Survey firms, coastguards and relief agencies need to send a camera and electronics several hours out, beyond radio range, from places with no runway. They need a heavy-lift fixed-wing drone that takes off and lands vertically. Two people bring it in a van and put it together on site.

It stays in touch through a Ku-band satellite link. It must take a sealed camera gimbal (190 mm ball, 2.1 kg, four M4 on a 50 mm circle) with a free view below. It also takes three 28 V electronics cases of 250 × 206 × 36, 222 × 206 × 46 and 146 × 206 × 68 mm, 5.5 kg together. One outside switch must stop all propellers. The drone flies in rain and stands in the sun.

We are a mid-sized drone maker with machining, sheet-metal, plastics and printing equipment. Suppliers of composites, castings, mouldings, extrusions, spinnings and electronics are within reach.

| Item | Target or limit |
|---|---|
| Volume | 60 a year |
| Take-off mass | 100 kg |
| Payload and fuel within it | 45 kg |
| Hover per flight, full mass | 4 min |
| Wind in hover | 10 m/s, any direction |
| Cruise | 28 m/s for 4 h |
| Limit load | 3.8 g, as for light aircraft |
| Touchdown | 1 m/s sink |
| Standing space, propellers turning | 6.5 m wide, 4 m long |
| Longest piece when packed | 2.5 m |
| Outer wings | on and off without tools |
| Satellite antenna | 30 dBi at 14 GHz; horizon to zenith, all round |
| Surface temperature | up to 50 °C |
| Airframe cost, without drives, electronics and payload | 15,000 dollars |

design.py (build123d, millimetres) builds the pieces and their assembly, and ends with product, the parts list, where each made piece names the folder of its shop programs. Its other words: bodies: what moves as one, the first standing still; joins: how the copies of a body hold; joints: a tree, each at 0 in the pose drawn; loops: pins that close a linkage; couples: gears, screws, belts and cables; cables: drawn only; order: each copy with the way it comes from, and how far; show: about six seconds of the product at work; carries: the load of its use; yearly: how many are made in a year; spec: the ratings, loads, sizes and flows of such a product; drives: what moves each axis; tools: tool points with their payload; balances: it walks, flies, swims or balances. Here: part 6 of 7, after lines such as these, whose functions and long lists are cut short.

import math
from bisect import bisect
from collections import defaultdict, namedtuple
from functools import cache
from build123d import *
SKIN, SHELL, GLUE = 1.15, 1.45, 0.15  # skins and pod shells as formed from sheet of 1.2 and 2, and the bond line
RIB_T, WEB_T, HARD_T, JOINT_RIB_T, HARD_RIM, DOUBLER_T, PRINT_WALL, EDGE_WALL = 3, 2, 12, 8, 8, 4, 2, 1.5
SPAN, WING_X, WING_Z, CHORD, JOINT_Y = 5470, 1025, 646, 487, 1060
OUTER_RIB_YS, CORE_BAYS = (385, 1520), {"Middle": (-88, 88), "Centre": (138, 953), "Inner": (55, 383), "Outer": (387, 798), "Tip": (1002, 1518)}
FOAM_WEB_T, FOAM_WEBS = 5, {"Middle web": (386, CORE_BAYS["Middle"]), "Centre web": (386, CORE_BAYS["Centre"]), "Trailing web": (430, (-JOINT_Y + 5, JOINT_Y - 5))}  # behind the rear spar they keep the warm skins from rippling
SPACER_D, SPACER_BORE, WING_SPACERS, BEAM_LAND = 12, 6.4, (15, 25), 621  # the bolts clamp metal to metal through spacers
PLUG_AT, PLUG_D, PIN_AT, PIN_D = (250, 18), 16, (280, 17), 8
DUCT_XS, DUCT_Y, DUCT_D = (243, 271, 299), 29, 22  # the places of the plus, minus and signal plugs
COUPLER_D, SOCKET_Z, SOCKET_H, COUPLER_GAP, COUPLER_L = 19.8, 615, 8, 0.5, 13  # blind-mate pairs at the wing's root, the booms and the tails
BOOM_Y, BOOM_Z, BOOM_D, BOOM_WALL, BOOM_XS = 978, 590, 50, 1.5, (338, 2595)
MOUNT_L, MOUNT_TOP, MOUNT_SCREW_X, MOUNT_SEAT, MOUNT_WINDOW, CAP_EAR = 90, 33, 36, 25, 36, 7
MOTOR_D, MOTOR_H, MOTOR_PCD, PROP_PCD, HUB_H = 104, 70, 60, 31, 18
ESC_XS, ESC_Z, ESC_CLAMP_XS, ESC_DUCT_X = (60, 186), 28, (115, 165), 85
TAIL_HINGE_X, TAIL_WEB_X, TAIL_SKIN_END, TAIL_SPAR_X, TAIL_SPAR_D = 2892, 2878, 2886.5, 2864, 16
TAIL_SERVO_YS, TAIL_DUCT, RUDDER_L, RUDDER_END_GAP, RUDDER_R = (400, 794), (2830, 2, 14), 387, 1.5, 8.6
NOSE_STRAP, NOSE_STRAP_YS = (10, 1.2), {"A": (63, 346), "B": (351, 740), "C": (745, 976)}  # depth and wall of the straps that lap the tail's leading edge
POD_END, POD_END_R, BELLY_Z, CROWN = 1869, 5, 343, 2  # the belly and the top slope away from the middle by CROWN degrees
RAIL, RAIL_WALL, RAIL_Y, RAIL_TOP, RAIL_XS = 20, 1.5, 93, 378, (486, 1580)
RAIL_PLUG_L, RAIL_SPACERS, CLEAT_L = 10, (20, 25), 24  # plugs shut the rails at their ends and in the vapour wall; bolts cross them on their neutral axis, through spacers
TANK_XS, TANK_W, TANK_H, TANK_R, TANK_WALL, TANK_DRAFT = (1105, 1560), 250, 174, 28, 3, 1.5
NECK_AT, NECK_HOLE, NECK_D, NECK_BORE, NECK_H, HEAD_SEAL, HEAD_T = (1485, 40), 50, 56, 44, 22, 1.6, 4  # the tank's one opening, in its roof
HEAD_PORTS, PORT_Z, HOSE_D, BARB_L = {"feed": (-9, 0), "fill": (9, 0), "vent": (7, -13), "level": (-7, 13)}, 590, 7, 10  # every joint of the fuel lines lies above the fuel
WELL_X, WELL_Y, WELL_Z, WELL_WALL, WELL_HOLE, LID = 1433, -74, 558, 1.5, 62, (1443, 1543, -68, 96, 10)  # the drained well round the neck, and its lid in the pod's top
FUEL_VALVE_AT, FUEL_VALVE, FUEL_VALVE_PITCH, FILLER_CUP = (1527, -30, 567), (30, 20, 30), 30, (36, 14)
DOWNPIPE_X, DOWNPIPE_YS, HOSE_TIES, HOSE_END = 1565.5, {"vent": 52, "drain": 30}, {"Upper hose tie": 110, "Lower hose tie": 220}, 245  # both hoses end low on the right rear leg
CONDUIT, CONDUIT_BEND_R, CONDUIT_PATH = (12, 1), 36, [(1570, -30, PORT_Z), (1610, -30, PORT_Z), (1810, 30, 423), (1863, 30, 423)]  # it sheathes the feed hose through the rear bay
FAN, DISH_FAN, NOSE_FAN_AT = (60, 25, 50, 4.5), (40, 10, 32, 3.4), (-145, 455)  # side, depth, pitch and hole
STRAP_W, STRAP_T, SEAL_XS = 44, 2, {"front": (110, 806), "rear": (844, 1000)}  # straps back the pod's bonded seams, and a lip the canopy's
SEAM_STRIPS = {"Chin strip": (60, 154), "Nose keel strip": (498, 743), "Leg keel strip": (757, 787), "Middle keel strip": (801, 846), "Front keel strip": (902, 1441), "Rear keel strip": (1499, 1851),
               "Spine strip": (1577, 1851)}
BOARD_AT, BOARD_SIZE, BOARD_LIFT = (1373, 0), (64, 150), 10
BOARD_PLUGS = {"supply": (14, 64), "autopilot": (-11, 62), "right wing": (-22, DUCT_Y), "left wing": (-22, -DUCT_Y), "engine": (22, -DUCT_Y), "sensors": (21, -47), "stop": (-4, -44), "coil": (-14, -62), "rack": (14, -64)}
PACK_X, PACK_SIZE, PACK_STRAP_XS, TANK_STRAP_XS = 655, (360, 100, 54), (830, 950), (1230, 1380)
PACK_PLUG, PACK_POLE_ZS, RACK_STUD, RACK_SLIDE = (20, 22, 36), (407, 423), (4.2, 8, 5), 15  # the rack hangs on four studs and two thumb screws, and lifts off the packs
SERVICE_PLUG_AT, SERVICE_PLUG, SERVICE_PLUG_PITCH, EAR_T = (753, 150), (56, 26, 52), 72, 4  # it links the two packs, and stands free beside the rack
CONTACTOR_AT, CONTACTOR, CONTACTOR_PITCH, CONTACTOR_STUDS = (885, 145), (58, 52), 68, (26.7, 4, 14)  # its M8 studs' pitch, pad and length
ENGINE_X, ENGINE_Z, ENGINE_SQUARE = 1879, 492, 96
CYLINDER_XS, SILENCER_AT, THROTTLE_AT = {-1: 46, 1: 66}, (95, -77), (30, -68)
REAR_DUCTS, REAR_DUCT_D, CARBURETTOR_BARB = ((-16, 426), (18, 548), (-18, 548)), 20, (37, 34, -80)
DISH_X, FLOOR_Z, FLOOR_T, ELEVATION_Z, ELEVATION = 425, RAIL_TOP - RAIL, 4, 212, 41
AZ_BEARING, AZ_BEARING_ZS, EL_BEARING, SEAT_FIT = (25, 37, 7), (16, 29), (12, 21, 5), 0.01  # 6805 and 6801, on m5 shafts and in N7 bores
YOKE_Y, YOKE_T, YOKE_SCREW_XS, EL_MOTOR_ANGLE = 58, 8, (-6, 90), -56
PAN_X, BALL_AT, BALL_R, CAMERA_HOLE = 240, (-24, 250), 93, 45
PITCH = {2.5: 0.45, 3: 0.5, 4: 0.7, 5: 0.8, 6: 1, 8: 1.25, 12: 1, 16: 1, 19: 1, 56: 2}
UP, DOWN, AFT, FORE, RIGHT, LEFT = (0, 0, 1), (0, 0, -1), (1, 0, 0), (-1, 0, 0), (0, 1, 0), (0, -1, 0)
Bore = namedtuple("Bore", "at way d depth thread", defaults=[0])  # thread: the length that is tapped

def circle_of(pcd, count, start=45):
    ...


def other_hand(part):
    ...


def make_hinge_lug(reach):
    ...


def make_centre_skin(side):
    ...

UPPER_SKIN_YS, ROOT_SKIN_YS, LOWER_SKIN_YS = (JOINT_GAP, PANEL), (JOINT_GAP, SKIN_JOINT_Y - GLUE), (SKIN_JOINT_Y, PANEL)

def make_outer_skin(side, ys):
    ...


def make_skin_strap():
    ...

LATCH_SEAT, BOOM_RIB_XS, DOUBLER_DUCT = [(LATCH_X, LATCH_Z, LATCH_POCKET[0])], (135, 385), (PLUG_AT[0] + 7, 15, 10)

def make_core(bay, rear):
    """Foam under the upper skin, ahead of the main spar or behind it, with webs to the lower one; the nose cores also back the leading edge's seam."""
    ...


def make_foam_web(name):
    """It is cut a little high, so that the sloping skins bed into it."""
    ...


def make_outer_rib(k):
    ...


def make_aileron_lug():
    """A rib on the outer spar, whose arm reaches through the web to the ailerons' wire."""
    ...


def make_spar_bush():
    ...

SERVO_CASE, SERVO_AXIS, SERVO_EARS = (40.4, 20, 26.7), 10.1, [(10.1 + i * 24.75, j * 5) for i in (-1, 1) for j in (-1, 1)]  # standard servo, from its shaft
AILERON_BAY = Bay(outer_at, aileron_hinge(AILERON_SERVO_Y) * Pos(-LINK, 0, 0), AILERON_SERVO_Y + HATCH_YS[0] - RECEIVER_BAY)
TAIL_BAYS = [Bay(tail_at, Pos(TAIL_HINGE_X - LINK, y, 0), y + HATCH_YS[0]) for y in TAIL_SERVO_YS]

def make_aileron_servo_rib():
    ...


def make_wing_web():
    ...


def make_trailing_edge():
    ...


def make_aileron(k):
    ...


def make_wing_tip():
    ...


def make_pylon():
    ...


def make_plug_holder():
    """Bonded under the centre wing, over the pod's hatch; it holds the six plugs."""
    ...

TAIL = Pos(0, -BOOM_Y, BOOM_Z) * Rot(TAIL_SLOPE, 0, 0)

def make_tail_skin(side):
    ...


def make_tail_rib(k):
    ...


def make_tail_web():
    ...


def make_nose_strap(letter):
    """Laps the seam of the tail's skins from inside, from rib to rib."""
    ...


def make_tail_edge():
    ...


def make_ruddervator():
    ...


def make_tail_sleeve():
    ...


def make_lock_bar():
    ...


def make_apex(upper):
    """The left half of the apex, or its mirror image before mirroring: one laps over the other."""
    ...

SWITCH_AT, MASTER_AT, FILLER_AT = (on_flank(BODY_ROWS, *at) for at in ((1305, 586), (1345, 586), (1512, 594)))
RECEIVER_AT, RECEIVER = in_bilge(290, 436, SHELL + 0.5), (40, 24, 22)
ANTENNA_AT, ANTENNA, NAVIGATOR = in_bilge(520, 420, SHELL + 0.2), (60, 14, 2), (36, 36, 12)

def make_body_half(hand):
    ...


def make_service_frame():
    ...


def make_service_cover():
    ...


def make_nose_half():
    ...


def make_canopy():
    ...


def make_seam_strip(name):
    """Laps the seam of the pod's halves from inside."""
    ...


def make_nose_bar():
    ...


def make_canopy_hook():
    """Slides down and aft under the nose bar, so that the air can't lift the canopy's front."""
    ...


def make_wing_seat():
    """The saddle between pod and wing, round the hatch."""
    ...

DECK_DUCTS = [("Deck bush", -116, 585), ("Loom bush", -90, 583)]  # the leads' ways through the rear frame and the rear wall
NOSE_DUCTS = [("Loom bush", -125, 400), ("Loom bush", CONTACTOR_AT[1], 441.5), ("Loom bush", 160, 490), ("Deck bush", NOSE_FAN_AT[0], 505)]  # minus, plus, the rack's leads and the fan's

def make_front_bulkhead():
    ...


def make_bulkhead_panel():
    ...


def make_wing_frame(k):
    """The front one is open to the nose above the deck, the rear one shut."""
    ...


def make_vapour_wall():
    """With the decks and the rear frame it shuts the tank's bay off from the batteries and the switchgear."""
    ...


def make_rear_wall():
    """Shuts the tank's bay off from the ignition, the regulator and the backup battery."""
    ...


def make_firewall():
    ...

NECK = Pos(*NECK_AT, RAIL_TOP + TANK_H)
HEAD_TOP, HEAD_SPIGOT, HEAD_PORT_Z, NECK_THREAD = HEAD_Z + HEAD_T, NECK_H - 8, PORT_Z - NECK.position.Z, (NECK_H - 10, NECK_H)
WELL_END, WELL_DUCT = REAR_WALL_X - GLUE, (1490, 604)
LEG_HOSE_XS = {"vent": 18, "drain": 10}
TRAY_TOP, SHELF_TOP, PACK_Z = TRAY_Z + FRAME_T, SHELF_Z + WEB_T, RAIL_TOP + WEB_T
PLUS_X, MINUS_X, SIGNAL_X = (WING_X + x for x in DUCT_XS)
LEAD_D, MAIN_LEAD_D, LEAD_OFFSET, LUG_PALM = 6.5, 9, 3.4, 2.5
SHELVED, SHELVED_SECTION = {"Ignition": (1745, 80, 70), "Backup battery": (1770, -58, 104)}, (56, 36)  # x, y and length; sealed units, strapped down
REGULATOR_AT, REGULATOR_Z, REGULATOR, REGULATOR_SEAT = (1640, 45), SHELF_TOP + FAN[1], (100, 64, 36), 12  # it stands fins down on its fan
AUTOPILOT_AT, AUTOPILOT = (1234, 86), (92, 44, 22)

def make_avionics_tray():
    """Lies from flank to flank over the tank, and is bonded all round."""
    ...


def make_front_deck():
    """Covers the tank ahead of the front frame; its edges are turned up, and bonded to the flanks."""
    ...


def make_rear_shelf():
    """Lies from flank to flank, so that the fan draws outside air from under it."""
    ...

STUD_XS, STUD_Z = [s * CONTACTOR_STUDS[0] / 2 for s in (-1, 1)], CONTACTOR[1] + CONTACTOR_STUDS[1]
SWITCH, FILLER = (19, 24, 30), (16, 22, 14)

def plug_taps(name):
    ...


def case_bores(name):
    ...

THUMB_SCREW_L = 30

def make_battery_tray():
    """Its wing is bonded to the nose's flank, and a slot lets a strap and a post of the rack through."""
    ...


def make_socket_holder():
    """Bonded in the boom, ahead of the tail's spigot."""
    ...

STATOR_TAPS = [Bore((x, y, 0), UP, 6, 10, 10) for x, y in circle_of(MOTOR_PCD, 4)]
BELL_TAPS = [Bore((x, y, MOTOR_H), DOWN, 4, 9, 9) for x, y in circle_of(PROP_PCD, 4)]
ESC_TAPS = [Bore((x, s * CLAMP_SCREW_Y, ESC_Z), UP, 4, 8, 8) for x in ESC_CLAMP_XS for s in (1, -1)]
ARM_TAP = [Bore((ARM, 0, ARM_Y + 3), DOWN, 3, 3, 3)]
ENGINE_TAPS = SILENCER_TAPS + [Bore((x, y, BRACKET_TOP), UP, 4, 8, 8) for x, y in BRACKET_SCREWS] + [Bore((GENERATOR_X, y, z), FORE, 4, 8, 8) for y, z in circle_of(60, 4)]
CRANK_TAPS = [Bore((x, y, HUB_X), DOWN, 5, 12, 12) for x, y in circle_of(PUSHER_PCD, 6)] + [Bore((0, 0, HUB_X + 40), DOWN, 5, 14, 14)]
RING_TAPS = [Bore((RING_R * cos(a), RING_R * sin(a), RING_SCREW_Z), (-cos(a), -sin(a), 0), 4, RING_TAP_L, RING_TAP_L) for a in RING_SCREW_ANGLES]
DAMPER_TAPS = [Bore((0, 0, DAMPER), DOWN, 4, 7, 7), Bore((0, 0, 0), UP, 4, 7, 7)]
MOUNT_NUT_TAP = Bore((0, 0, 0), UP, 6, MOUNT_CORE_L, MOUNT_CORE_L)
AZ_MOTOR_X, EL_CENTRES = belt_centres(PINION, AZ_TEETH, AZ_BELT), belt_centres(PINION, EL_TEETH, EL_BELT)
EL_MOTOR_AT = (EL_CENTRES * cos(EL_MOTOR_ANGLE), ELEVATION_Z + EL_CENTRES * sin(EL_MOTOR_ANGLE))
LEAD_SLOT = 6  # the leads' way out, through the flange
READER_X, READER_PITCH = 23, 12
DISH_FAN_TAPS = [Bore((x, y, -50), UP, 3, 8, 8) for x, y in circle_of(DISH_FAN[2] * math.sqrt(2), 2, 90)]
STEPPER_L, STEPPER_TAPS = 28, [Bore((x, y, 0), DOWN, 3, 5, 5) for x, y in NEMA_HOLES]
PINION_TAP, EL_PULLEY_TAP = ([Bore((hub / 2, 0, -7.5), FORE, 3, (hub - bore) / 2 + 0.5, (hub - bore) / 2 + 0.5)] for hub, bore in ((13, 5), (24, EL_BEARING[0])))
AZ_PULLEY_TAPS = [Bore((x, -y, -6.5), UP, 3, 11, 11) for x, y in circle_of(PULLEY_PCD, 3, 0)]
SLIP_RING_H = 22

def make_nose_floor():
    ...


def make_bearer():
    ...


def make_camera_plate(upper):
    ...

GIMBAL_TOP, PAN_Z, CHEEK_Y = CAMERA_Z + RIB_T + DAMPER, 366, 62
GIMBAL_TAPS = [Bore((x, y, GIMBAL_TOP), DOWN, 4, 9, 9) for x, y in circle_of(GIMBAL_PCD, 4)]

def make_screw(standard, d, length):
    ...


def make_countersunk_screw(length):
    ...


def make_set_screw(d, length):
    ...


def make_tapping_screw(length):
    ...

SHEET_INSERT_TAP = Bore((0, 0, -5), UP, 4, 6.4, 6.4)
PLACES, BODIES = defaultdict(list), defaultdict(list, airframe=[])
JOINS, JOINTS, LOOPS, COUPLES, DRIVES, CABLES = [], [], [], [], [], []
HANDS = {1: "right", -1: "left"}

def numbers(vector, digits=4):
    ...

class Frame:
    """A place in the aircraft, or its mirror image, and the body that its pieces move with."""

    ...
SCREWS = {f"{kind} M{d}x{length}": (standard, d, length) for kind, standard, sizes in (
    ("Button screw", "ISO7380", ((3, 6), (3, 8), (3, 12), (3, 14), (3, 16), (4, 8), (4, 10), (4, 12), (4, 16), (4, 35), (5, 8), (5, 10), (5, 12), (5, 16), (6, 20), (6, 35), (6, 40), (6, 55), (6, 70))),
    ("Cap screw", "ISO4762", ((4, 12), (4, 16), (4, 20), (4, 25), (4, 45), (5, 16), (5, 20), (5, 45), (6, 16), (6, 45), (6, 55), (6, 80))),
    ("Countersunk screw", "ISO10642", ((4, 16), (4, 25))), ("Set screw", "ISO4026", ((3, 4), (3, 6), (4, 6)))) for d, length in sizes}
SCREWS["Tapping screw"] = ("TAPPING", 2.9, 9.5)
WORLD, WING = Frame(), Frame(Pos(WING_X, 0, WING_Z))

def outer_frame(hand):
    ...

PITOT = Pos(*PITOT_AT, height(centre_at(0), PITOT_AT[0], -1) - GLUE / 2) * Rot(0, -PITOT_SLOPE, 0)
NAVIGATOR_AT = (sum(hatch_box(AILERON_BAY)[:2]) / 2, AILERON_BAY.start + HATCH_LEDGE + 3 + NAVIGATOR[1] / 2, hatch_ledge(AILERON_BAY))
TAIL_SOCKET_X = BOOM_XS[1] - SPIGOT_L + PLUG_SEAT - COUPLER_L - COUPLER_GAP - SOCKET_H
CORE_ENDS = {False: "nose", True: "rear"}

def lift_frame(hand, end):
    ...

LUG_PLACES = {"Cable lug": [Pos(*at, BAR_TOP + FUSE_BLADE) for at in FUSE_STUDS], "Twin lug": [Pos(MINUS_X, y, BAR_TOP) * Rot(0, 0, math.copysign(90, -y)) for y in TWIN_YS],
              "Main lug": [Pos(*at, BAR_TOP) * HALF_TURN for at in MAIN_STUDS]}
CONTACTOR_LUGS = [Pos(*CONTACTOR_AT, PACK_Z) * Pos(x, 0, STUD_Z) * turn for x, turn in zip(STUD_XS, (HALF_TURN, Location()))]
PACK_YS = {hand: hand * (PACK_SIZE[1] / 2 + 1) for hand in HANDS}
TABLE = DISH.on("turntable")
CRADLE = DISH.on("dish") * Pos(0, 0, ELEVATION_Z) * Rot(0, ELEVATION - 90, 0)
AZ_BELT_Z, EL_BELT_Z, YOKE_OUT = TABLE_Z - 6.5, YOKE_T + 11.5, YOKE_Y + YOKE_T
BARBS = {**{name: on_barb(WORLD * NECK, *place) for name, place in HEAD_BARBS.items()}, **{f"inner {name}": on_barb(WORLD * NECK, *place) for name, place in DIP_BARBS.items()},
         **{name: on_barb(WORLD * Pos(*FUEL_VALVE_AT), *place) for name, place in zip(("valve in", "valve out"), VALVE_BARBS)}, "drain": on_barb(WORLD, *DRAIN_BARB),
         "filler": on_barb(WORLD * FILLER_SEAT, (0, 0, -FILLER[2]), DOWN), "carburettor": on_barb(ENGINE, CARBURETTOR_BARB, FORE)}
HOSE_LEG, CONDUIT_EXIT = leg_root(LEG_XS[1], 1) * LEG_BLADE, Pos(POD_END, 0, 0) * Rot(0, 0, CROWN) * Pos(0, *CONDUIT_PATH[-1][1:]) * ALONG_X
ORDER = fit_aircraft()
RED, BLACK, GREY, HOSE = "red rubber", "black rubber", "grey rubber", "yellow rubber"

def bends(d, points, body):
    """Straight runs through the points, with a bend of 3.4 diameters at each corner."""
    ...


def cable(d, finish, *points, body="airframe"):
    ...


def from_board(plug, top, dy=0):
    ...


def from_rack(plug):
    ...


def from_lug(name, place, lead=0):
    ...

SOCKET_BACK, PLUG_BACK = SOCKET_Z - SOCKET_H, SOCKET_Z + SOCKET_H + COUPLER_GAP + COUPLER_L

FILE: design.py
def wire_wing(hand):
    """From the pod's sockets through the wing to the pylon's plugs, and on to the aileron."""
    def at(x, y, z):
        return x, hand * y, z

    level, low, wing = WING_Z + 18, WING_Z + 9, outer_frame(hand)
    for way in (-1, 1):
        plus, minus = from_lug("Cable lug", LUG_PLACES["Cable lug"][hand + 1 + (way > 0)]), from_lug("Twin lug", LUG_PLACES["Twin lug"][hand > 0], way)
        for lug, (x, y), finish in ((plus, (PLUS_X, hand * DUCT_Y + 5 * way), RED), (minus, (minus.X, hand * DUCT_Y), BLACK)):
            cable(LEAD_D, finish, lug, (x, y, lug.Z), (x, y, SOCKET_BACK))
        for x, finish in ((PLUS_X, RED), (MINUS_X, BLACK)):
            cable(LEAD_D, finish, *(at(x + way * LEAD_OFFSET, y, z) for y, z in ((DUCT_Y, PLUG_BACK), (DUCT_Y, level), (BOOM_Y, level), (BOOM_Y, PLUG_BACK))))
    cable(4, GREY, *from_board(f"{HANDS[hand]} wing", 587), at(SIGNAL_X, DUCT_Y, 596.5), at(SIGNAL_X, DUCT_Y, SOCKET_BACK))
    cable(4, GREY, at(SIGNAL_X, DUCT_Y, PLUG_BACK), at(SIGNAL_X, DUCT_Y, level), at(SIGNAL_X, BOOM_Y, level), at(SIGNAL_X, BOOM_Y, PLUG_BACK))
    x, duct, plug = SIGNAL_X + 4, (WING_X + DOUBLER_DUCT[0], WING_Z + DOUBLER_DUCT[1]), (WING_X + PLUG_AT[0], WING_Z + PLUG_AT[1])
    cable(3, GREY, at(x, DUCT_Y, PLUG_BACK), at(x, DUCT_Y, low), at(x, 96, low), at(duct[0], 134, low), at(duct[0], 900, low), at(duct[0], 965, duct[1]), at(duct[0], 1000, duct[1]), at(plug[0], 1020, plug[1]), at(plug[0], JOINT_Y - 25, plug[1]))
    (x, y, z), half = NAVIGATOR_AT, NAVIGATOR[1] / 2
    cable(3, GREY, *(wing.point(*p) for p in ((PLUG_AT[0], 25, PLUG_AT[1]), (x, 800, z + 10), (x, y - half, z + 10))))
    cable(3, GREY, wing.point(x, y + half, z + 10), (wing * AILERON_BAY.shaft).point(SERVO_AXIS, -SERVO_CASE[2], 0))


def wire_boom(hand):
    """From the boom's sockets along the tube, and up through a grommet to each speed controller."""
    def at(x, y, z):
        return x, hand * (BOOM_Y + y), BOOM_Z + z

    back, tail, lanes = SOCKET_BACK - BOOM_Z, Frame(TAIL, -hand), (-5.2, -12)
    for end, way in enumerate((-1, 1)):
        unit, duct, out = lift_frame(hand, end), -way * ESC_DUCT_X, way * hand
        for (x, finish), lane, shift in zip(((PLUS_X, RED), (MINUS_X, BLACK))[::-way], lanes, (-way, way)):
            x, y, rise = x + way * LEAD_OFFSET, way * LEAD_OFFSET, (duct + shift * LEAD_OFFSET, 2 * out)
            cable(LEAD_D, finish, at(x, y, back), at(x, y, lane), unit.point(*rise, lane), unit.point(*rise, ESC_Z))
        x = SIGNAL_X + 4 * way
        cable(3, GREY, at(x, -3 * way, back), at(x, -11 * way, 2), unit.point(duct - 60 * way, -11 * out, 2), unit.point(duct, -5 * out, 2), unit.point(duct, -5 * out, ESC_Z))
        unit = unit * Rot(0, 0, 180 * end)
        for y, d, finish in ((-8, 5, BLACK), (0, 5, BLACK), (8, 5, BLACK), (14, 3, GREY)):  # three phases, and the Hall sensors
            cable(d, finish, unit.point(ESC_XS[0], y, MOUNT_TOP + 10), unit.point(math.sqrt((MOTOR_D / 2 - 2) ** 2 - y * y), y, MOUNT_TOP + 10))
    cable(3, GREY, at(SIGNAL_X + 4, 3, back), at(SIGNAL_X + 4, 13, 5), at(2300, 13, 5), at(2440, 0, 0), at(TAIL_SOCKET_X - SOCKET_H, 0, 0))
    x, z, _ = TAIL_DUCT
    cable(3, GREY, at(TAIL_SOCKET_X + PLUG_BACK - SOCKET_Z, 0, 0), tail.point(x, 0, z), tail.point(x, TAIL_SERVO_YS[0] - SERVO_CASE[2], z))
    cable(3, GREY, tail.point(x, TAIL_SERVO_YS[0] + 10, z), tail.point(x, TAIL_SERVO_YS[1] - SERVO_CASE[2], z))


def wire_lift():
    """Each pack's plug has plus above minus; the service plug links the right pack's minus to the left pack's plus."""
    front, link, riser, (minus_z, plus_z) = PACK_X - PACK_PLUG[0], SERVICE_PLUG_AT[0] - SERVICE_PLUG[0] / 2, 1078, PACK_POLE_ZS
    (plus, minus), (into, out) = ([from_lug(name, place) for place in places] for name, places in (("Main lug", LUG_PLACES["Main lug"]), ("Contactor lug", CONTACTOR_LUGS)))
    _, lane, low = NOSE_DUCTS[0]
    for hand, z, turn, finish, way in ((1, plus_z, 604, RED, [(604, 128, plus_z), (780, 128, plus_z), (815, into.Y, into.Z), into]),
                                       (1, minus_z, 604, BLACK, [(604, SERVICE_PLUG_AT[1], minus_z), (link, SERVICE_PLUG_AT[1], minus_z)]),
                                       (-1, plus_z, 593, RED, [(593, SERVICE_PLUG_AT[1], plus_z), (link, SERVICE_PLUG_AT[1], plus_z)]),
                                       (-1, minus_z, 604, BLACK, [(604, lane, minus_z), (700, lane, low), (riser, lane, low), (riser, minus.Y, minus.Z), minus])):
        cable(MAIN_LEAD_D, finish, (front, PACK_YS[hand], z), (turn, PACK_YS[hand], z), *way)
    cable(MAIN_LEAD_D, RED, out, (riser, out.Y, out.Z), (riser, plus.Y, plus.Z), plus)


def in_loom(k, x):
    """The place of one of the six leads that pass beside the fuel well."""
    (_, y, z), (u, v) = DECK_DUCTS[1], circle_of(6.8, 6, 0)[k]
    return x, y + u, z + v


def to_board(k, plug, top, dy):
    return in_loom(k, 1412), *from_board(plug, top, dy)[::-1]


def wire_engine():
    box_top, (x0, y0, length), (x1, y1), top = SHELF_TOP + SHELVED_SECTION[1], SHELVED["Ignition"], REGULATOR_AT, REGULATOR_Z + REGULATOR[2]
    cable(6, BLACK, (1994, 0, ENGINE_Z + 35), (1994, 0, 558), (1908, -18, 558), (1875, -18, 546), (1825, -18, 546), (1740, 20, 546), (x1 + 10, y1, 530), (x1 + 10, y1, top))
    cable(3, GREY, (1975, -14, ENGINE_Z + 37.4), (1975, -14, 566), (1908, -18, 565), (1875, -18, 552), (1840, -18, 552), (1790, 0, 562), (x0 + 15, y0 - 20, 562), (x0 + 15, y0 - 20, box_top))  # the crankshaft's Hall pickup
    for s, x in CYLINDER_XS.items():
        side, plug_x = 18 + 3 * s, ENGINE_X + x + 12
        cable(5, BLACK, (x0 + 25, y0 + 6 * s, box_top), (x0 + 25, y0 + 6 * s, 480), (1815, side, 548), (1900, side, 548), (plug_x, s * 80, 536), (plug_x, s * 148, 536), (plug_x, s * 148, ENGINE_Z + 7))
    y, z = REAR_DUCTS[0]
    cable(3, GREY, (1979, SERVO_CASE[2], 424), (1979, 48, 424), (1930, 48, 418), (1882, 48, 406), (1882, y, z - 2), (1825, y, z - 2), (1750, y, 478), in_loom(4, 1595), *to_board(4, "engine", 604, 3.4))
    head = ENGINE_X + CYLINDER_XS[-1] - 30
    cable(3, GREY, (head, -131, ENGINE_Z), (1874, -131, ENGINE_Z), (1874, -50, ENGINE_Z), (1874, y, 460), (1874, y, z + 3), (1825, y, z + 3), (1750, y - 4, 484), in_loom(3, 1595), *to_board(3, "sensors", 594, -3.4))  # the head's temperature
    cable(3, RED, (x0 - 25, y0 - 12, box_top), (x0 - 25, y0 - 12, 500), (1640, -66, 510), in_loom(5, 1602), *to_board(5, "engine", 607, 6.8))
    cable(3, GREY, (x1 - 40, y1 - 20, top), (x1 - 40, y1 - 20, 500), (1600, -60, 530), in_loom(2, 1591), *to_board(2, "sensors", 597, 0))  # the regulator's current and temperature
    (x, z), level = WELL_DUCT, (WORLD * NECK).point(*HEAD_PORTS["level"], HEAD_TOP)
    valve_x, valve_y, valve_z = FUEL_VALVE_AT
    for k, u, finish, start, plug in ((0, 1.6, RED, [(valve_x - FUEL_VALVE[0] / 2, valve_y - 5, valve_z + 12), (x + 1.6, valve_y - 5, valve_z + 12), (x + 1.6, WELL_Y + 18, z)], ("engine", 601, 0)),
                                      (1, -1.6, GREY, [level, (level.X, level.Y, z), (x - 1.6, WELL_Y + 18, z)], ("sensors", 600, 3.4))):
        cable(3, finish, *start, (x + u, in_loom(k, x)[1], z), in_loom(k, x - 35), *to_board(k, *plug))


def hose(first, *points):
    """From the root of a barb, over which it is clipped."""
    cable(HOSE_D, HOSE, BARBS[first].point(0, 0, 0), *points)


def pipe_fuel():
    def along(name, reach=0):
        return BARBS[name].point(0, 0, reach)

    floor, roof, loop = RAIL_TOP + TANK_WALL, RAIL_TOP + TANK_H - TANK_WALL, 613.8
    hose("feed", (along("feed").X, FUEL_VALVE_AT[1], PORT_Z), along("valve in"))
    hose("valve out", *CONDUIT_PATH[1:3], (POD_END + 10, *CONDUIT_PATH[-1][1:]), along("carburettor", 18), along("carburettor"))
    hose("fill", along("fill", 18), along("filler", 18), along("filler"))
    for name, start, turn, down in (("vent", [(along("vent").X, along("vent").Y, loop), (DOWNPIPE_X, DOWNPIPE_YS["vent"], loop)], 315, 60), ("drain", [], 315, 20)):
        hose(name, *start, (DOWNPIPE_X, DOWNPIPE_YS[name], turn), *(HOSE_LEG.point(LEG_HOSE_XS[name], y, -HOSE_D / 2) for y in (down, HOSE_END)))
    hose("inner fill", along("inner fill", along("inner fill").Z - floor - 3))  # it reaches the floor, so the tank is pumped dry through the filler
    for name, d, turn, end in (("inner feed", 12, floor + 6, (1400, 0, floor + 6)), ("inner vent", 14, 500, (1340, 0, roof - 12))):  # a weighted felt filter, and a float with a check ball
        corner = Vector(along(name).X, along(name).Y, turn)
        hose(name, corner, end)
        cable(d, GREY, end, Vector(end) + (Vector(end) - corner).normalized() * 20)


def wire_avionics():
    (_, duct_y, duct_z), master, stop, (x, y) = DECK_DUCTS[0], WORLD * MASTER_AT, WORLD * SWITCH_AT, REGULATOR_AT
    (battery_x, battery_y, length), side, level = SHELVED["Backup battery"], y - REGULATOR[1] / 2, REGULATOR_Z + 27
    cable(6, RED, (battery_x - length / 2, battery_y, 436), (x + 35, battery_y, 436), (x + 35, side - 24, level), (x + 35, side, level))
    cable(6, RED, (x - 20, side, level), (x - 20, duct_y + 16, level), (x - 30, duct_y, duct_z), (1400, duct_y, duct_z), (1348, -70, 612), (1343, 135, 614), master.point(0, -SWITCH[0] / 2, -24))
    cable(2, RED, (x, side, level), (x, side - 9, level), (x, side - 9, REGULATOR_Z - 12), (x, y - FAN[0] / 2, REGULATOR_Z - 12))
    cable(6, RED, master.point(SWITCH[0] / 2, 0, -24), (BOARD_AT[0] + BOARD_PLUGS["supply"][0], 131, 582), *from_board("supply", 607)[::-1])
    cable(4, GREY, *from_board("autopilot", 604), (1320, 98, 604), (1270, 98, 604), (1270, 98, TRAY_TOP + AUTOPILOT[2]))
    cable(3, RED, *from_board("stop", 596), (1346, 55, 596), stop.point(0, 0, -SWITCH[2] - 16), stop.point(0, 0, -SWITCH[2]))
    (_, y, z), (_, fan_y, fan_z), supply, radio = *NOSE_DUCTS[2:], from_rack("supply"), from_rack("radio")
    cable(5, BLACK, *from_board("rack", 601), (1335, -116, 577), (1230, -116, 577), (1195, -107, 576), (1140, -107, 573), (1140, y, 573), (1064, y, 573), (1064, y, z + 2.5), (1022, y, z + 2.5), supply + Vector(18, 0, 0), supply)
    cable(3, RED, *from_board("coil", 592), (1325, -108, 572), (1260, -108, 572), (1200, -100, 572), (1147, -100, 571), (1147, y - 2.2, 568), (1069, y - 2.2, 568), (1069, y - 2.2, z - 2), (1000, y - 2.2, z - 2),
          (960, y - 2.2, 410), (CONTACTOR_AT[0] + 26.5, y - 2.2, 410))
    cable(3, GREY, (AUTOPILOT_AT[0] - AUTOPILOT[0] / 2, 100, 580), (1153, 100, 580), (1153, y + 2.2, 568), (1069, y + 2.2, 568), (1069, y + 2.2, z - 2), (980, y + 2.2, z - 2), (900, 135, z), (790, 128, 482),
          radio + Vector(14, 0, 0), radio)  # the radio's own lead to the autopilot
    cable(3, RED, *from_board("rack", 592, -5), (1338, -123, 582), (1230, -123, 582), (1195, -108, 583), (1064, -108, 583), (1064, -108, 535), (1064, fan_y, fan_z), (1029, fan_y, fan_z),
          (1029, fan_y, NOSE_FAN_AT[1] + FAN[0] / 2))
    up, out, into, computer = (from_rack(plug) for plug in ("controller", "modem out", "modem in", "computer"))
    cable(5, BLACK, up, (up.X, up.Y, out.Z), out)
    cable(5, BLACK, into, into + Vector(12, 0, 0), computer - Vector(12, 0, 0), computer)
    antenna, start = WORLD * ANTENNA_AT, from_rack("antenna")
    cable(3, BLACK, start, start + Vector(0, 25, 0), antenna.point(0, 0, 20), antenna.point(0, 0, ANTENNA[2]))
    pitot, x, low = (WING * PITOT).point(0, 0, 8), SIGNAL_X - 4, WING_Z + 9
    cable(3, GREY, pitot, (pitot.X, pitot.Y, low), (pitot.X, 142, low), (x, 88, low), (x, DUCT_Y, low), (x, DUCT_Y, PLUG_BACK))

def wire_nose():
    def drop(plug, z):
        start = from_rack(plug)
        return start, (start.X, start.Y, z)

    low, receiver = FLOOR_Z + LEAD_SLOT / 2, WORLD * RECEIVER_AT
    cable(5, RED, *drop("dish", low), (565, 54, low), (490, 60, low), (DISH_X, 60, low), (DISH_X, 12, low))
    cable(3, BLACK, *drop("stepper", 368), (560, -10, 368), (DISH_X + AZ_MOTOR_X + 21.15, -10, 368))
    cable(3, BLACK, *drop("camera", 368), (575, 62, 368), (520, 62, 368), (420, 72, 363), (275, 92, 376), (PAN_X, 92, 414), (PAN_X, 0, 414), (PAN_X, 0, GIMBAL_TOP))
    cable(3, RED, *drop("receiver", 368), (575, 67, 368), (520, 67, 368), (420, 78, 362), (350, 100, 366), (300, 132, 392), receiver.point(0, -RECEIVER[1] / 2, 8))
    rotor = SLIP_RING_H + 12
    cable(3, BLACK, *(TABLE.point(*p) for p in ((2, -2, rotor), (2, -2, 84), (EL_MOTOR_AT[0], -8, EL_MOTOR_AT[1]), (EL_MOTOR_AT[0], STEPPER_L - YOKE_Y, EL_MOTOR_AT[1]))), body=TABLE.body)
    cable(3, BLACK, *(TABLE.point(*p) for p in ((2, 2, rotor), (2, 2, 84), (12, 40, 130), (12, YOKE_OUT + 4, 130), (READER_X, YOKE_OUT + 4, ELEVATION_Z - 10))), body=TABLE.body)
    CABLES.append({"d": 3, "finish": BLACK, "through": bends(3, [TABLE.point(-2, 0, rotor), TABLE.point(-2, 0, 100)], TABLE.body) + bends(3, [CRADLE.point(*p) for p in ((0, 42, -66), (0, 42, -40), (0, 30, -40))], CRADLE.body)})
    cable(2, RED, *(CRADLE.point(*p) for p in ((0, -30, -41), (0, -40, -41), (0, -40, -55), (0, -27, -55))), body=CRADLE.body)


for hand in HANDS:
    wire_wing(hand)
    wire_boom(hand)
wire_lift()
wire_engine()
pipe_fuel()
wire_avionics()
wire_nose()


# ---------------------------------------------------------------- pieces

def made(material, finish, *names):
    return {name: {"folder": name.lower().replace(" ", "_"), "material": material, "finish": finish} for name in names}


def bought(name, material, finish, grams, taps=(), stud=None, stud_xs=(0,)):
    """taps: its tapped holes; stud: its outside thread along z as (diameter, from, to)."""
    threads = [{"male": False, "d": b.d, "pitch": PITCH[b.d], "from": numbers(b.at), "to": numbers(Vector(b.at) + Vector(b.way) * b.thread)} for b in taps]
    threads += [{"male": True, "d": stud[0], "pitch": PITCH[stud[0]], "from": [x, 0, stud[1]], "to": [x, 0, stud[2]]} for x in stud_xs if stud]
    return {"bought": name, "material": material, "finish": finish, "grams": grams, **({"threads": threads} if threads else {})}


def copies(name, shape):
    return [place * shape for place in PLACES[name]]


def fasteners(name):
    standard, d, length = SCREWS[name]
    special = {"ISO10642": make_countersunk_screw, "ISO4026": lambda length: make_set_screw(d, length), "TAPPING": make_tapping_screw}
    return copies(name, special[standard](length) if standard in special else make_screw(standard, d, length))


STAINLESS = {"ISO7380": {"material": "stainless steel 304", "finish": "stainless steel"}}
LIFT_MOTOR, BOXER = "brushless outrunner motor 104 x 70, 89 V, 7 kW, with Hall sensors", "two-stroke petrol boxer motor 170 cc, 12 kW, with carburettor, Hall pickup and PT1000 head sensor"
GENERATOR, WING_LATCH = "frameless generator 70 x 18, 600 W", "recessed draw latch with keeper, 1.2 kN"
SERVO, THROTTLE_SERVO = "sealed CAN servo, standard size, 28 V 2.5 A, 6 N m", "sealed PWM servo, standard size, 28 V 0.6 A, 1 N m"
STEPPER, STEPPER_LONG = (f"NEMA 17 stepper motor 42 x 28, D shaft 5 x {length}, 0.27 N m" for length in (20, 24))
AZ_ENCODER, EL_ENCODER = (f"absolute magnetic encoder ring and reader 33, bore {bore}, 5 V" for bore in (AZ_BEARING[0], EL_BEARING[0]))
PUSHROD = "pushrod M3 with two ball links, 80 mm"
SLIP_RING, GIMBAL = "capsule slip ring, 12 ways of 2 A and one coaxial", "sealed camera gimbal 190 mm with two servo motors and slip ring, 28 V 25 W"
COUPLER_KINDS = {"Power": "2 poles, 125 V 80 A, touch-proof", "Signal": "16 pins, 28 V 5 A"}
BAYS = {"Aileron servo": AILERON_BAY, "Lower servo": TAIL_BAYS[0], "Upper servo": TAIL_BAYS[1]}
CORES = [f"{bay} {end} core{side}" for bay in CORE_BAYS for end in CORE_ENDS.values() for side in ([""] if bay in ("Middle", "Centre") else [" right", " left"])]

PIECES = {
    **made("PC", "white plastic", "Centre skin upper", "Centre skin lower", "Outer skin upper right", "Outer skin lower right", "Outer skin upper left",
           "Outer skin lower left", "Root skin lower right", "Root skin lower left", "Tail skin upper left", "Tail skin lower left", "Tail skin upper right", "Tail skin lower right", "Tail web"),
    **made("PC", "white paint", "Body half right", "Body half left"),
    **made("PC", "clear", "Nose half right", "Nose half left", "Canopy", "Nose floor", "Bearer", "Nose bar", "Canopy hook"),
    **made("foam", "light grey plastic", *CORES, *FOAM_WEBS),
    **made("phenolic laminate", "#303030 plastic", "Outer rib B", "Outer rib E", "Aileron servo rib", "Wing web", "Tail rib A",
           "Tail rib B", "Wing frame front", "Wing frame rear", "Firewall", "Vapour wall", "Rear wall", "Avionics tray", "Rear shelf", "Camera plate lower",
           "Camera plate upper"),
    **made("phenolic laminate", "#8c8c8c plastic", "Front bulkhead", "Bulkhead panel", "Battery tray"),
    **made("PA12", "white plastic", "Trailing edge right", "Trailing edge left", "Inner aileron right", "Inner aileron left", "Outer aileron right", "Outer aileron left",
           "Wing tip right", "Wing tip left", *(f"Nose strap {letter}" for letter in NOSE_STRAP_YS), "Tail lug", "Pylon", "Spar bush", "Service frame", "Service cover", "Wing seat",
           "Tail edge", "Ruddervator", "Tail sleeve left", "Tail sleeve right", "Apex left", "Apex right", "Plug holder", "Socket holder", *SEAM_STRIPS, "Joint strap", "Front deck", "Rail cleat", "Tank chock", "Fuel well", "Well lid", "Skin strap right", "Skin strap left",
           *(f"{bay} {piece} {side}" for bay in BAYS for piece in ("frame", "cover") for side in HANDS.values())),
    **made("PA12", "#c8281e plastic", "Dish cradle", "Belt cover"),
    **made("PA12", "black plastic", "Gimbal cap", "Bus base", "Bus hood", "Socket bridge", "Rail plug"),
    **made("PS", "#c8281e plastic", "Feed lens"),
    **made("aluminium 7075-T6", "aluminium", "Main spar", "Rear spar", "Wing joiner", "Spar liner", "Tip spar", "Outer spar", "Tail spar", "Boom liner", "Boom fork", "Aileron lug"),
    **made("aluminium 7075-T6", "#1e1e1e anodised aluminium", "Boom right", "Boom left", "Boom saddle", "Controller saddle", "Tube clamp", "Motor mount"),
    **made("stainless steel 304", "stainless steel", "Aileron wire", "Tail wire"),
    **made("aluminium 6061-T6", "aluminium", "Root rib", "Boom rib", "Boom doubler", "End rib", "Outer root rib", "Wing beam", "Leg beam", "Keel rail", "Rack side", "Spindle", "Lock bar", "Nose stay"),
    **made("aluminium 6061-T4", "aluminium", "Fuel conduit"),
    **made("aluminium 7075-T6", "light grey paint", "Leg"),
    **made("aluminium 6061-T6", "#1e1e1e anodised aluminium", "Boom plug", "Boom collar", "Motor cap", "Canopy latch", "Spinner backplate", "Propeller washer", "Rotor plate"),
    **made("aluminium 5052-H32", "aluminium", "Throttle bracket", "Heat shield"),
    **made("aluminium 6061-T6", "#c8281e anodised aluminium", "Pedestal", "Motor plate", "Turntable", "Yoke cheek right", "Yoke cheek left", "Feed", "Splash plate"),
    **made("stainless steel 303", "stainless steel", "Elevation shaft"),
    **made("aluminium 1050-H14", "#c8281e paint", "Reflector"),
    **made("HDPE", "white plastic", "Fuel tank"),
    **made("copper", "copper", "Bus bar", "Return bar", "Fuse terminal"),
    **made("FR4", "green plastic", "Power board"),
    "Foot": bought("rubber end cap for a flat bar 54 x 8", "rubber EPDM", "light grey rubber", 5),
    "Lift motor stator": bought(LIFT_MOTOR, "aluminium 6061-T6", "black paint", 950, STATOR_TAPS),
    "Lift motor bell": bought(LIFT_MOTOR, "aluminium 6061-T6", "black paint", 550, BELL_TAPS),
    "Speed controller": bought("potted speed controller 120 V, 120 A, with propeller parking and isolated CAN, IP67", "aluminium 6061-T6", "black paint", 420, ESC_TAPS),
    "Lift propeller CCW": bought("carbon propeller 48 x 16 in, anticlockwise", "PA6-GF30", "black plastic", 330),
    "Lift propeller CW": bought("carbon propeller 48 x 16 in, clockwise", "PA6-GF30", "black plastic", 330),
    "Pusher propeller": bought("carbon pusher propeller 30 x 14 in", "PA6-GF30", "black plastic", 260),
    "Spinner": bought("carbon spinner cone 104 mm", "PA6-GF30", "black plastic", 60),
    "Engine": bought(BOXER, "aluminium 6061-T6", "#7a7a7a paint", 2700, ENGINE_TAPS),
    "Crankshaft": bought(BOXER, "alloy steel 42CrMo4", "blackened steel", 850, CRANK_TAPS),
    "Throttle lever": bought(BOXER, "aluminium 6061-T6", "aluminium", 5, ARM_TAP),
    "Generator stator": bought(GENERATOR, "aluminium 6061-T6", "black paint", 260),
    "Generator rotor": bought(GENERATOR, "stainless steel 304", "blackened steel", 155, RING_TAPS),
    "Silencer": bought("silencer for an 85 cc cylinder", "aluminium 6061-T6", "grey paint", 190),
    "Engine mount": bought("stepped rubber 24 x 20 for a two-piece engine mount, 60 Shore A, proof against petrol and 200 C", "rubber FKM", "black rubber", 13),
    "Mount nut": bought("flanged core 10 x 23 for a two-piece engine mount, tapped M6", "stainless steel 304", "stainless steel", 16, [MOUNT_NUT_TAP]),
    "Mount sleeve": bought("flanged sleeve 10 x 6.4 x 23 for a two-piece engine mount", "stainless steel 304", "stainless steel", 17),
    "Camera damper": bought("rubber buffer mount 15 x 15 M4, two tapped holes", "rubber NR", "black rubber", 7, DAMPER_TAPS),
    "Floor insert": bought("flanged bonding insert M4", "stainless steel 304", "stainless steel", 2, [Bore((0, 0, FLOOR_T), DOWN, 4, FLOOR_T + 2, FLOOR_T + 2)]),
    "Servo": bought(SERVO, "aluminium 6061-T6", "black paint", 76),
    "Servo arm": bought(SERVO, "aluminium 6061-T6", "aluminium", 5, ARM_TAP),
    "Throttle servo": bought(THROTTLE_SERVO, "aluminium 6061-T6", "black paint", 66),
    "Throttle servo arm": bought(THROTTLE_SERVO, "aluminium 6061-T6", "aluminium", 5, ARM_TAP),
    "Pushrod": bought(PUSHROD, "stainless steel 304", "stainless steel", 7),
    "Link ball": bought(PUSHROD, "brass C360", "brass", 0.3),
    "Wing latch": bought(WING_LATCH, "stainless steel 304", "dark grey paint", 32),
    "Wing latch keeper": bought(WING_LATCH, "stainless steel 304", "dark grey paint", 14),
    "Wing plug": bought("blind-mate plug, 6 pins, 28 V 7 A", "PBT-GF30", "black plastic", 10),
    "Wing socket": bought("blind-mate socket, 6 pins, 28 V 7 A", "PBT-GF30", "black plastic", 10),
    **{f"{kind} {half}": bought(f"{text} 20 mm, {rating}", "PBT-GF30", "black plastic", 10) for kind, rating in COUPLER_KINDS.items() for half, text in (("plug", "floating blind-mate plug"), ("socket", "blind-mate socket"))},
    **{f"Spacer {length}": bought(f"round spacer {SPACER_D} x {SPACER_BORE} x {length}", "aluminium 6061-T6", "aluminium", round(length * 0.22, 1)) for length in sorted({*WING_SPACERS, *RAIL_SPACERS})},
    **{f"Canopy seal {end} {side}": bought(f"self-adhesive silicone sealing strip 14 x 2, {x1 - x0} long", "silicone", "clear", round((x1 - x0) * 0.033)) for end, (x0, x1) in SEAL_XS.items() for side in HANDS.values()},
    "Spring pin": bought("slotted spring pin 4 x 10", "spring steel", "blackened steel", 0.6),
    "Pitot probe": bought("pitot-static probe with air data sensor, CAN, 28 V 0.5 W", "aluminium 6061-T6", "aluminium", 25),
    "Lift battery": bought("lithium polymer pack 44 V 17 Ah, 25 C, with protection, thermistor, and sockets for power, charger and balancer", "PC", "grey plastic", 4300),
    "Pack plug": bought("keyed battery plug, two poles, 125 V 200 A, 350 A for 30 s, touch-proof", "PBT-GF30", "grey plastic", 35),
    "Battery strap": bought("hook-and-loop strap 20 x 700", "fabric", "grey fabric", 15),
    "Tank strap": bought("hook-and-loop strap 20 x 1000", "fabric", "black fabric", 20),
    "Shelf strap": bought("hook-and-loop strap 20 x 250", "fabric", "black fabric", 5),
    "Tank neck": bought("spin-weld tank neck M56 x 2", "HDPE", "white plastic", 22, stud=(NECK_D, *NECK_THREAD)),
    "Neck nut": bought("ring nut for a tank neck M56 x 2", "PA6-GF30", "black plastic", 16, [Bore((0, 0, NECK_THREAD[0]), UP, NECK_D, HEAD_TOP - NECK_THREAD[0], HEAD_TOP - NECK_THREAD[0])]),
    "Tank gasket": bought("flat gasket 53 x 44 x 2, petrol-proof", "rubber NBR", "black rubber", 2),
    "Tank head": bought("fuel tank head 44 with three barbs and a capacitive level sender, 5 V, intrinsically safe", "aluminium 6061-T6", "aluminium", 70),
    "Well seal": bought("sealing grommet for a hole of 62, petrol-proof", "rubber NBR", "black rubber", 5),
    "Hose clip": bought("one-ear hose clip 7", "stainless steel 304", "stainless steel", 0.6),
    **{name: bought("cable tie 3.6 x 200, weatherproof", "nylon PA66", "white plastic", 1) for name in HOSE_TIES},
    "Fuel valve": bought("potted solenoid fuel valve with barbs, normally shut, 12 V 4 W, ignition-protected", "aluminium 6061-T6", "aluminium", 60),
    "Master switch": bought("locking master switch 19 mm, 28 V 30 A, IP67", "aluminium 6061-T6", "black paint", 35, stud=(SWITCH[0], 0, -10)),
    "Stop switch": bought("latching stop switch 19 mm, two poles, 28 V 5 A, IP67", "aluminium 6061-T6", "red paint", 25, stud=(SWITCH[0], 0, -10)),
    "Panel nut M19": bought("panel nut M19 x 1", "brass C360", "brass", 4, [Bore((0, 0, 0), UP, SWITCH[0], 3, 3)]),
    "Filler valve": bought("dry-break fuel filler valve 16 mm with barb, for filling and draining", "aluminium 6061-T6", "aluminium", 15, stud=(FILLER[0], 0, -10)),
    "Panel nut M16": bought("panel nut M16 x 1", "brass C360", "brass", 3, [Bore((0, 0, 0), UP, FILLER[0], 3, 3)]),
    "Service plug": bought("service disconnect with main fuse 250 A 125 V, touch-proof", "PBT-GF30", "grey plastic", 110),
    "Branch fuse": bought("bolt-down fuse 80 A 125 V, pitch 30", "copper", "tinned copper", 5),
    "Contactor": bought("sealed contactor 350 A 120 V with precharge, coil 28 V, studs M8", "PBT-GF30", "black plastic", 430, stud=(8, STUD_Z, STUD_Z + CONTACTOR_STUDS[2]), stud_xs=STUD_XS),
    "Contactor cover": bought("terminal cover for a contactor of 58", "silicone", "black rubber", 10),
    "Fan": bought("fan 60 x 25, 28 V 5 W, 65 m3/h", "PBT-GF30", "black plastic", 65),
    "Dish fan": bought("fan 40 x 10, 28 V 1.5 W, 14 m3/h", "PBT-GF30", "black plastic", 16),
    "Generator regulator": bought("generator regulator and charger 28 V 600 W, with battery switch-over and current monitor", "aluminium 6061-T6", "aluminium", 290),
    "Ignition": bought("twin ignition module 12 V with tachometer output", "aluminium 6061-T6", "aluminium", 150),
    "Backup battery": bought("lithium-ion pack 25 V 3 Ah, 30 A, with protection and thermistor", "PC", "blue plastic", 380),
    "Autopilot": bought("autopilot with inertial sensors, barometer, two CAN ports and two supply inputs, 5 V 4 W", "aluminium 6061-T6", "dark grey paint", 140),
    "Satellite receiver": bought("satellite navigation receiver 5 V 0.5 W", "PC", "#c8281e plastic", 25),
    "Navigation receiver": bought("satellite navigation receiver with compass, CAN, 28 V 0.6 W", "PC", "black plastic", 22),
    "Radio antenna": bought("flat self-adhesive antenna 2.4 GHz", "PC", "black plastic", 3),
    "Cable lug": bought("sleeved crimp lug M5, 10 mm2", "copper", "tinned copper", 6),
    "Twin lug": bought("sleeved crimp lug M5, 2 x 10 mm2", "copper", "tinned copper", 9),
    "Main lug": bought("sleeved crimp lug M5, 25 mm2", "copper", "tinned copper", 11),
    "Contactor lug": bought("sleeved crimp lug M8, 25 mm2", "copper", "tinned copper", 13),
    **{f"Spring washer M{d}": bought(f"conical spring washer DIN 6796 for M{d}", "spring steel", "zinc steel", grams) for d, grams in ((5, 0.7), (8, 3))},
    "Sheet insert": bought("flanged bonding nut M4 for sheet", "stainless steel 304", "stainless steel", 1.6, [SHEET_INSERT_TAP]),
    "Rack stud": bought("round spacer 8 x 4.2 x 5", "stainless steel 304", "stainless steel", 1.4),
    "Thumb screw": bought("knurled thumb screw DIN 464 M4 x 30 with locking patch", "stainless steel 304", "stainless steel", 10, stud=(4, 0, -THUMB_SCREW_L)),
    "Rack plug": bought("angled circular plug M12, 8 pins, 28 V 6 A", "PBT-GF30", "grey plastic", 9, stud=(12, 0, -6)),
    "Standoff": bought("brass board spacer M3 x 10, tapped through", "brass C360", "brass", 1.8, [Bore((0, 0, 0), UP, 3, BOARD_LIFT, BOARD_LIFT)]),
    "Antenna controller": bought("antenna controller with two stepper drivers and radio, 28 V 40 W", "aluminium 6061-T6", "light grey paint", 1700, case_bores("Antenna controller") + plug_taps("Antenna controller")),
    "Modem": bought("satellite modem 28 V 45 W", "aluminium 6061-T6", "light grey paint", 2000, case_bores("Modem") + plug_taps("Modem")),
    "Payload computer": bought("payload computer 28 V 35 W", "aluminium 6061-T6", "light grey paint", 1800, case_bores("Payload computer") + plug_taps("Payload computer")),
    "Transceiver": bought("Ku-band transceiver 8 W, 28 V 50 W", "aluminium 6061-T6", "#c8281e paint", 330, DISH_FAN_TAPS),
    "Azimuth stepper": bought(STEPPER, "stainless steel 304", "#c8281e paint", 180, STEPPER_TAPS),
    "Azimuth stepper shaft": bought(STEPPER, "stainless steel 304", "stainless steel", 6),
    "Elevation stepper": bought(STEPPER_LONG, "stainless steel 304", "#c8281e paint", 180, STEPPER_TAPS),
    "Elevation stepper shaft": bought(STEPPER_LONG, "stainless steel 304", "stainless steel", 6),
    "Pinion": bought("GT2 pulley, 16 teeth, bore 5", "aluminium 6061-T6", "aluminium", 4, PINION_TAP),
    "Azimuth pulley": bought("GT2 pulley, 96 teeth, bore 34, three M3", "aluminium 6061-T6", "#c8281e paint", 58, AZ_PULLEY_TAPS),
    "Elevation pulley": bought("GT2 pulley, 80 teeth, bore 12", "aluminium 6061-T6", "aluminium", 50, EL_PULLEY_TAP),
    "Azimuth belt": bought("GT2 timing belt 252 x 6", "rubber", "black rubber", 2),
    "Elevation belt": bought("GT2 timing belt 320 x 6", "rubber", "black rubber", 3),
    "Elevation buffer": bought("polyurethane stop buffer 14 x 10, 90 Shore A, bonded on a steel sleeve for M4", "TPU", "black rubber", 3),
    "Azimuth encoder ring": bought(AZ_ENCODER, "stainless steel 304", "blackened steel", 12),
    "Azimuth encoder": bought(AZ_ENCODER, "PBT-GF30", "black plastic", 3),
    "Elevation encoder ring": bought(EL_ENCODER, "stainless steel 304", "blackened steel", 26),
    "Elevation encoder": bought(EL_ENCODER, "PBT-GF30", "black plastic", 3),
    "Slip ring stator": bought(SLIP_RING, "aluminium 6061-T6", "black paint", 12),
    "Slip ring rotor": bought(SLIP_RING, "aluminium 6061-T6", "black paint", 6),
    "Circlip": bought("retaining ring for a shaft of 25, 1.2 thick", "spring steel", "blackened steel", 1.8),
    "Gimbal base": bought(GIMBAL, "aluminium 6061-T6", "black paint", 300, GIMBAL_TAPS),
    "Gimbal yoke": bought(GIMBAL, "aluminium 6061-T6", "black paint", 650),
    "Camera ball": bought(GIMBAL, "aluminium 6061-T6", "black paint", 1150),
    "Firewall bush": bought("rubber cable grommet for a hole of 20", "silicone", "black rubber", 2),
    "Doubler bush": bought("rubber cable grommet for a hole of 10", "silicone", "black rubber", 0.6),
    "Deck bush": bought("sealing cable grommet for a hole of 12", "rubber NBR", "black rubber", 1),
    "Loom bush": bought("sealing cable grommet for a hole of 16", "rubber NBR", "black rubber", 1.5),
    "Boom grommet": bought("rubber cable grommet for a hole of 20 in a thin wall", "silicone", "black rubber", 1.5),
    "Turntable bush": bought("rubber cable grommet for a hole of 12", "silicone", "black rubber", 1),
    "Bearing 6805 outer": {"bought": "BEARING 6805"}, "Bearing 6805 inner": {"bought": "BEARING 6805"}, "Bearing 6801 outer": {"bought": "BEARING 6801"},
    "Bearing 6801 inner": {"bought": "BEARING 6801"}, "Wing pin": {"bought": "ISO2338 8x24"}, "Insert M3": {"bought": "INSERT M3x5"}, "Insert M4": {"bought": "INSERT M4x6"},
    "Nut M8": {"bought": "ISO4032 M8"}, "Lock nut M3": {"bought": "ISO10511 M3"}, "Lock nut M4": {"bought": "ISO10511 M4"}, "Lock nut M6": {"bought": "ISO7040 M6"},
    **{name: {"bought": f"{standard} {'M' * (standard != 'TAPPING')}{d}x{length}", **STAINLESS.get(standard, {})} for name, (standard, d, length) in SCREWS.items()},
}

if __name__ == "__main__":
    assembly = Compound(children=[
        *copies("Centre skin upper", make_centre_skin(1)),  # Centre skin upper
        *copies("Centre skin lower", make_centre_skin(-1)),  # Centre skin lower
        *copies("Outer skin upper right", make_outer_skin(1, UPPER_SKIN_YS)),  # Outer skin upper right
        *copies("Outer skin lower right", make_outer_skin(-1, LOWER_SKIN_YS)),  # Outer skin lower right
        *copies("Outer skin upper left", other_hand(make_outer_skin(1, UPPER_SKIN_YS))),  # Outer skin upper left
        *copies("Outer skin lower left", other_hand(make_outer_skin(-1, LOWER_SKIN_YS))),  # Outer skin lower left
        *copies("Root skin lower right", make_outer_skin(-1, ROOT_SKIN_YS)),  # Root skin lower right
        *copies("Root skin lower left", other_hand(make_outer_skin(-1, ROOT_SKIN_YS))),  # Root skin lower left
        *copies("Skin strap right", make_skin_strap()),  # Skin strap right
        *copies("Skin strap left", other_hand(make_skin_strap())),  # Skin strap left
        *copies("Tail skin upper left", make_tail_skin(1)),  # Tail skin upper left
        *copies("Tail skin lower left", make_tail_skin(-1)),  # Tail skin lower left
        *copies("Tail skin upper right", other_hand(make_tail_skin(1))),  # Tail skin upper right
        *copies("Tail skin lower right", other_hand(make_tail_skin(-1))),  # Tail skin lower right
        *copies("Body half right", make_body_half(1)),  # Body half right
        *copies("Body half left", make_body_half(-1)),  # Body half left
        *copies("Nose half right", make_nose_half()),  # Nose half right
        *copies("Nose half left", other_hand(make_nose_half())),  # Nose half left
        *copies("Canopy", make_canopy()),  # Canopy
        *copies("Nose floor", make_nose_floor()),  # Nose floor
        *copies("Bearer", make_bearer()),  # Bearer
        *copies("Nose bar", make_nose_bar()),  # Nose bar
        *copies("Canopy hook", make_canopy_hook()),  # Canopy hook
        *copies("Middle nose core", make_core("Middle", False)),  # Middle nose core
        *copies("Middle rear core", make_core("Middle", True)),  # Middle rear core
        *copies("Centre nose core", make_core("Centre", False)),  # Centre nose core
        *copies("Centre rear core", make_core("Centre", True)),  # Centre rear core
        *copies("Inner nose core right", make_core("Inner", False)),  # Inner nose core right
        *copies("Inner nose core left", other_hand(make_core("Inner", False))),  # Inner nose core left
        *copies("Inner rear core right", make_core("Inner", True)),  # Inner rear core right
        *copies("Inner rear core left", other_hand(make_core("Inner", True))),  # Inner rear core left
        *copies("Outer nose core right", make_core("Outer", False)),  # Outer nose core right
        *copies("Outer nose core left", other_hand(make_core("Outer", False))),  # Outer nose core left
        *copies("Outer rear core right", make_core("Outer", True)),  # Outer rear core right
        *copies("Outer rear core left", other_hand(make_core("Outer", True))),  # Outer rear core left
        *copies("Tip nose core right", make_core("Tip", False)),  # Tip nose core right
        *copies("Tip nose core left", other_hand(make_core("Tip", False))),  # Tip nose core left
        *copies("Tip rear core right", make_core("Tip", True)),  # Tip rear core right
        *copies("Tip rear core left", other_hand(make_core("Tip", True))),  # Tip rear core left
        *copies("Middle web", make_foam_web("Middle web")),  # Middle web
        *copies("Centre web", make_foam_web("Centre web")),  # Centre web
        *copies("Trailing web", make_foam_web("Trailing web")),  # Trailing web
        *copies("Outer rib B", make_outer_rib(0)),  # Outer rib B
        *copies("Outer rib E", make_outer_rib(1)),  # Outer rib E
        *copies("Aileron servo rib", make_aileron_servo_rib()),  # Aileron servo rib
        *copies("Wing web", make_wing_web()),  # Wing web
        *copies("Tail rib A", make_tail_rib(0)),  # Tail rib A
        *copies("Tail rib B", make_tail_rib(1)),  # Tail rib B
        *copies("Tail web", make_tail_web()),  # Tail web
        *copies("Front bulkhead", make_front_bulkhead()),  # Front bulkhead
        *copies("Bulkhead panel", make_bulkhead_panel()),  # Bulkhead panel
        *copies("Wing frame front", make_wing_frame(0)),  # Wing frame front
        *copies("Wing frame rear", make_wing_frame(1)),  # Wing frame rear
        *copies("Firewall", make_firewall()),  # Firewall
        *copies("Vapour wall", make_vapour_wall()),  # Vapour wall
        *copies("Rear wall", make_rear_wall()),  # Rear wall
        *copies("Front deck", make_front_deck()),  # Front deck
        *copies("Avionics tray", make_avionics_tray()),  # Avionics tray
        *copies("Rear shelf", make_rear_shelf()),  # Rear shelf
        *copies("Battery tray", make_battery_tray()),  # Battery tray
        *copies("Camera plate lower", make_camera_plate(False)),  # Camera plate lower
        *copies("Camera plate upper", make_camera_plate(True)),  # Camera plate upper
        *copies("Trailing edge right", make_trailing_edge()),  # Trailing edge right
        *copies("Trailing edge left", other_hand(make_trailing_edge())),  # Trailing edge left
        *copies("Inner aileron right", make_aileron(0)),  # Inner aileron right
        *copies("Inner aileron left", other_hand(make_aileron(0))),  # Inner aileron left
        *copies("Outer aileron right", make_aileron(1)),  # Outer aileron right
        *copies("Outer aileron left", other_hand(make_aileron(1))),  # Outer aileron left
        *copies("Wing tip right", make_wing_tip()),  # Wing tip right
        *copies("Wing tip left", other_hand(make_wing_tip())),  # Wing tip left
        *copies("Aileron lug", make_aileron_lug()),  # Aileron lug
        *copies("Tail lug", make_hinge_lug(TAIL_HINGE_X - TAIL_WEB_X - WEB_T - GLUE)),  # Tail lug
        *copies("Pylon", make_pylon()),  # Pylon
        *copies("Spar bush", make_spar_bush()),  # Spar bush
        *copies("Service frame", make_service_frame()),  # Service frame
        *copies("Service cover", make_service_cover()),  # Service cover
        *copies("Wing seat", make_wing_seat()),  # Wing seat
        *copies("Tail edge", make_tail_edge()),  # Tail edge
        *copies("Nose strap A", make_nose_strap("A")),  # Nose strap A
        *copies("Nose strap B", make_nose_strap("B")),  # Nose strap B
        *copies("Nose strap C", make_nose_strap("C")),  # Nose strap C
        *copies("Ruddervator", make_ruddervator()),  # Ruddervator
        *copies("Tail sleeve left", make_tail_sleeve()),  # Tail sleeve left
        *copies("Tail sleeve right", other_hand(make_tail_sleeve())),  # Tail sleeve right
        *copies("Lock bar", make_lock_bar()),  # Lock bar
        *copies("Apex left", make_apex(True)),  # Apex left
        *copies("Apex right", other_hand(make_apex(False))),  # Apex right
        *copies("Plug holder", make_plug_holder()),  # Plug holder
        *copies("Socket holder", make_socket_holder()),  # Socket holder
        *copies("Chin strip", make_seam_strip("Chin strip")),  # Chin strip
        *copies("Nose keel strip", make_seam_strip("Nose keel strip")),  # Nose keel strip
        *copies("Leg keel strip", make_seam_strip("Leg keel strip")),  # Leg keel strip
        *copies("Middle keel strip", make_seam_strip("Middle keel strip")),  # Middle keel strip
        *copies("Front keel strip", make_seam_strip("Front keel strip")),  # Front keel strip
        *copies("Rear keel strip", make_seam_strip("Rear keel strip")),  # Rear keel strip
        *copies("Spine strip", make_seam_strip("Spine strip")),  # Spine strip
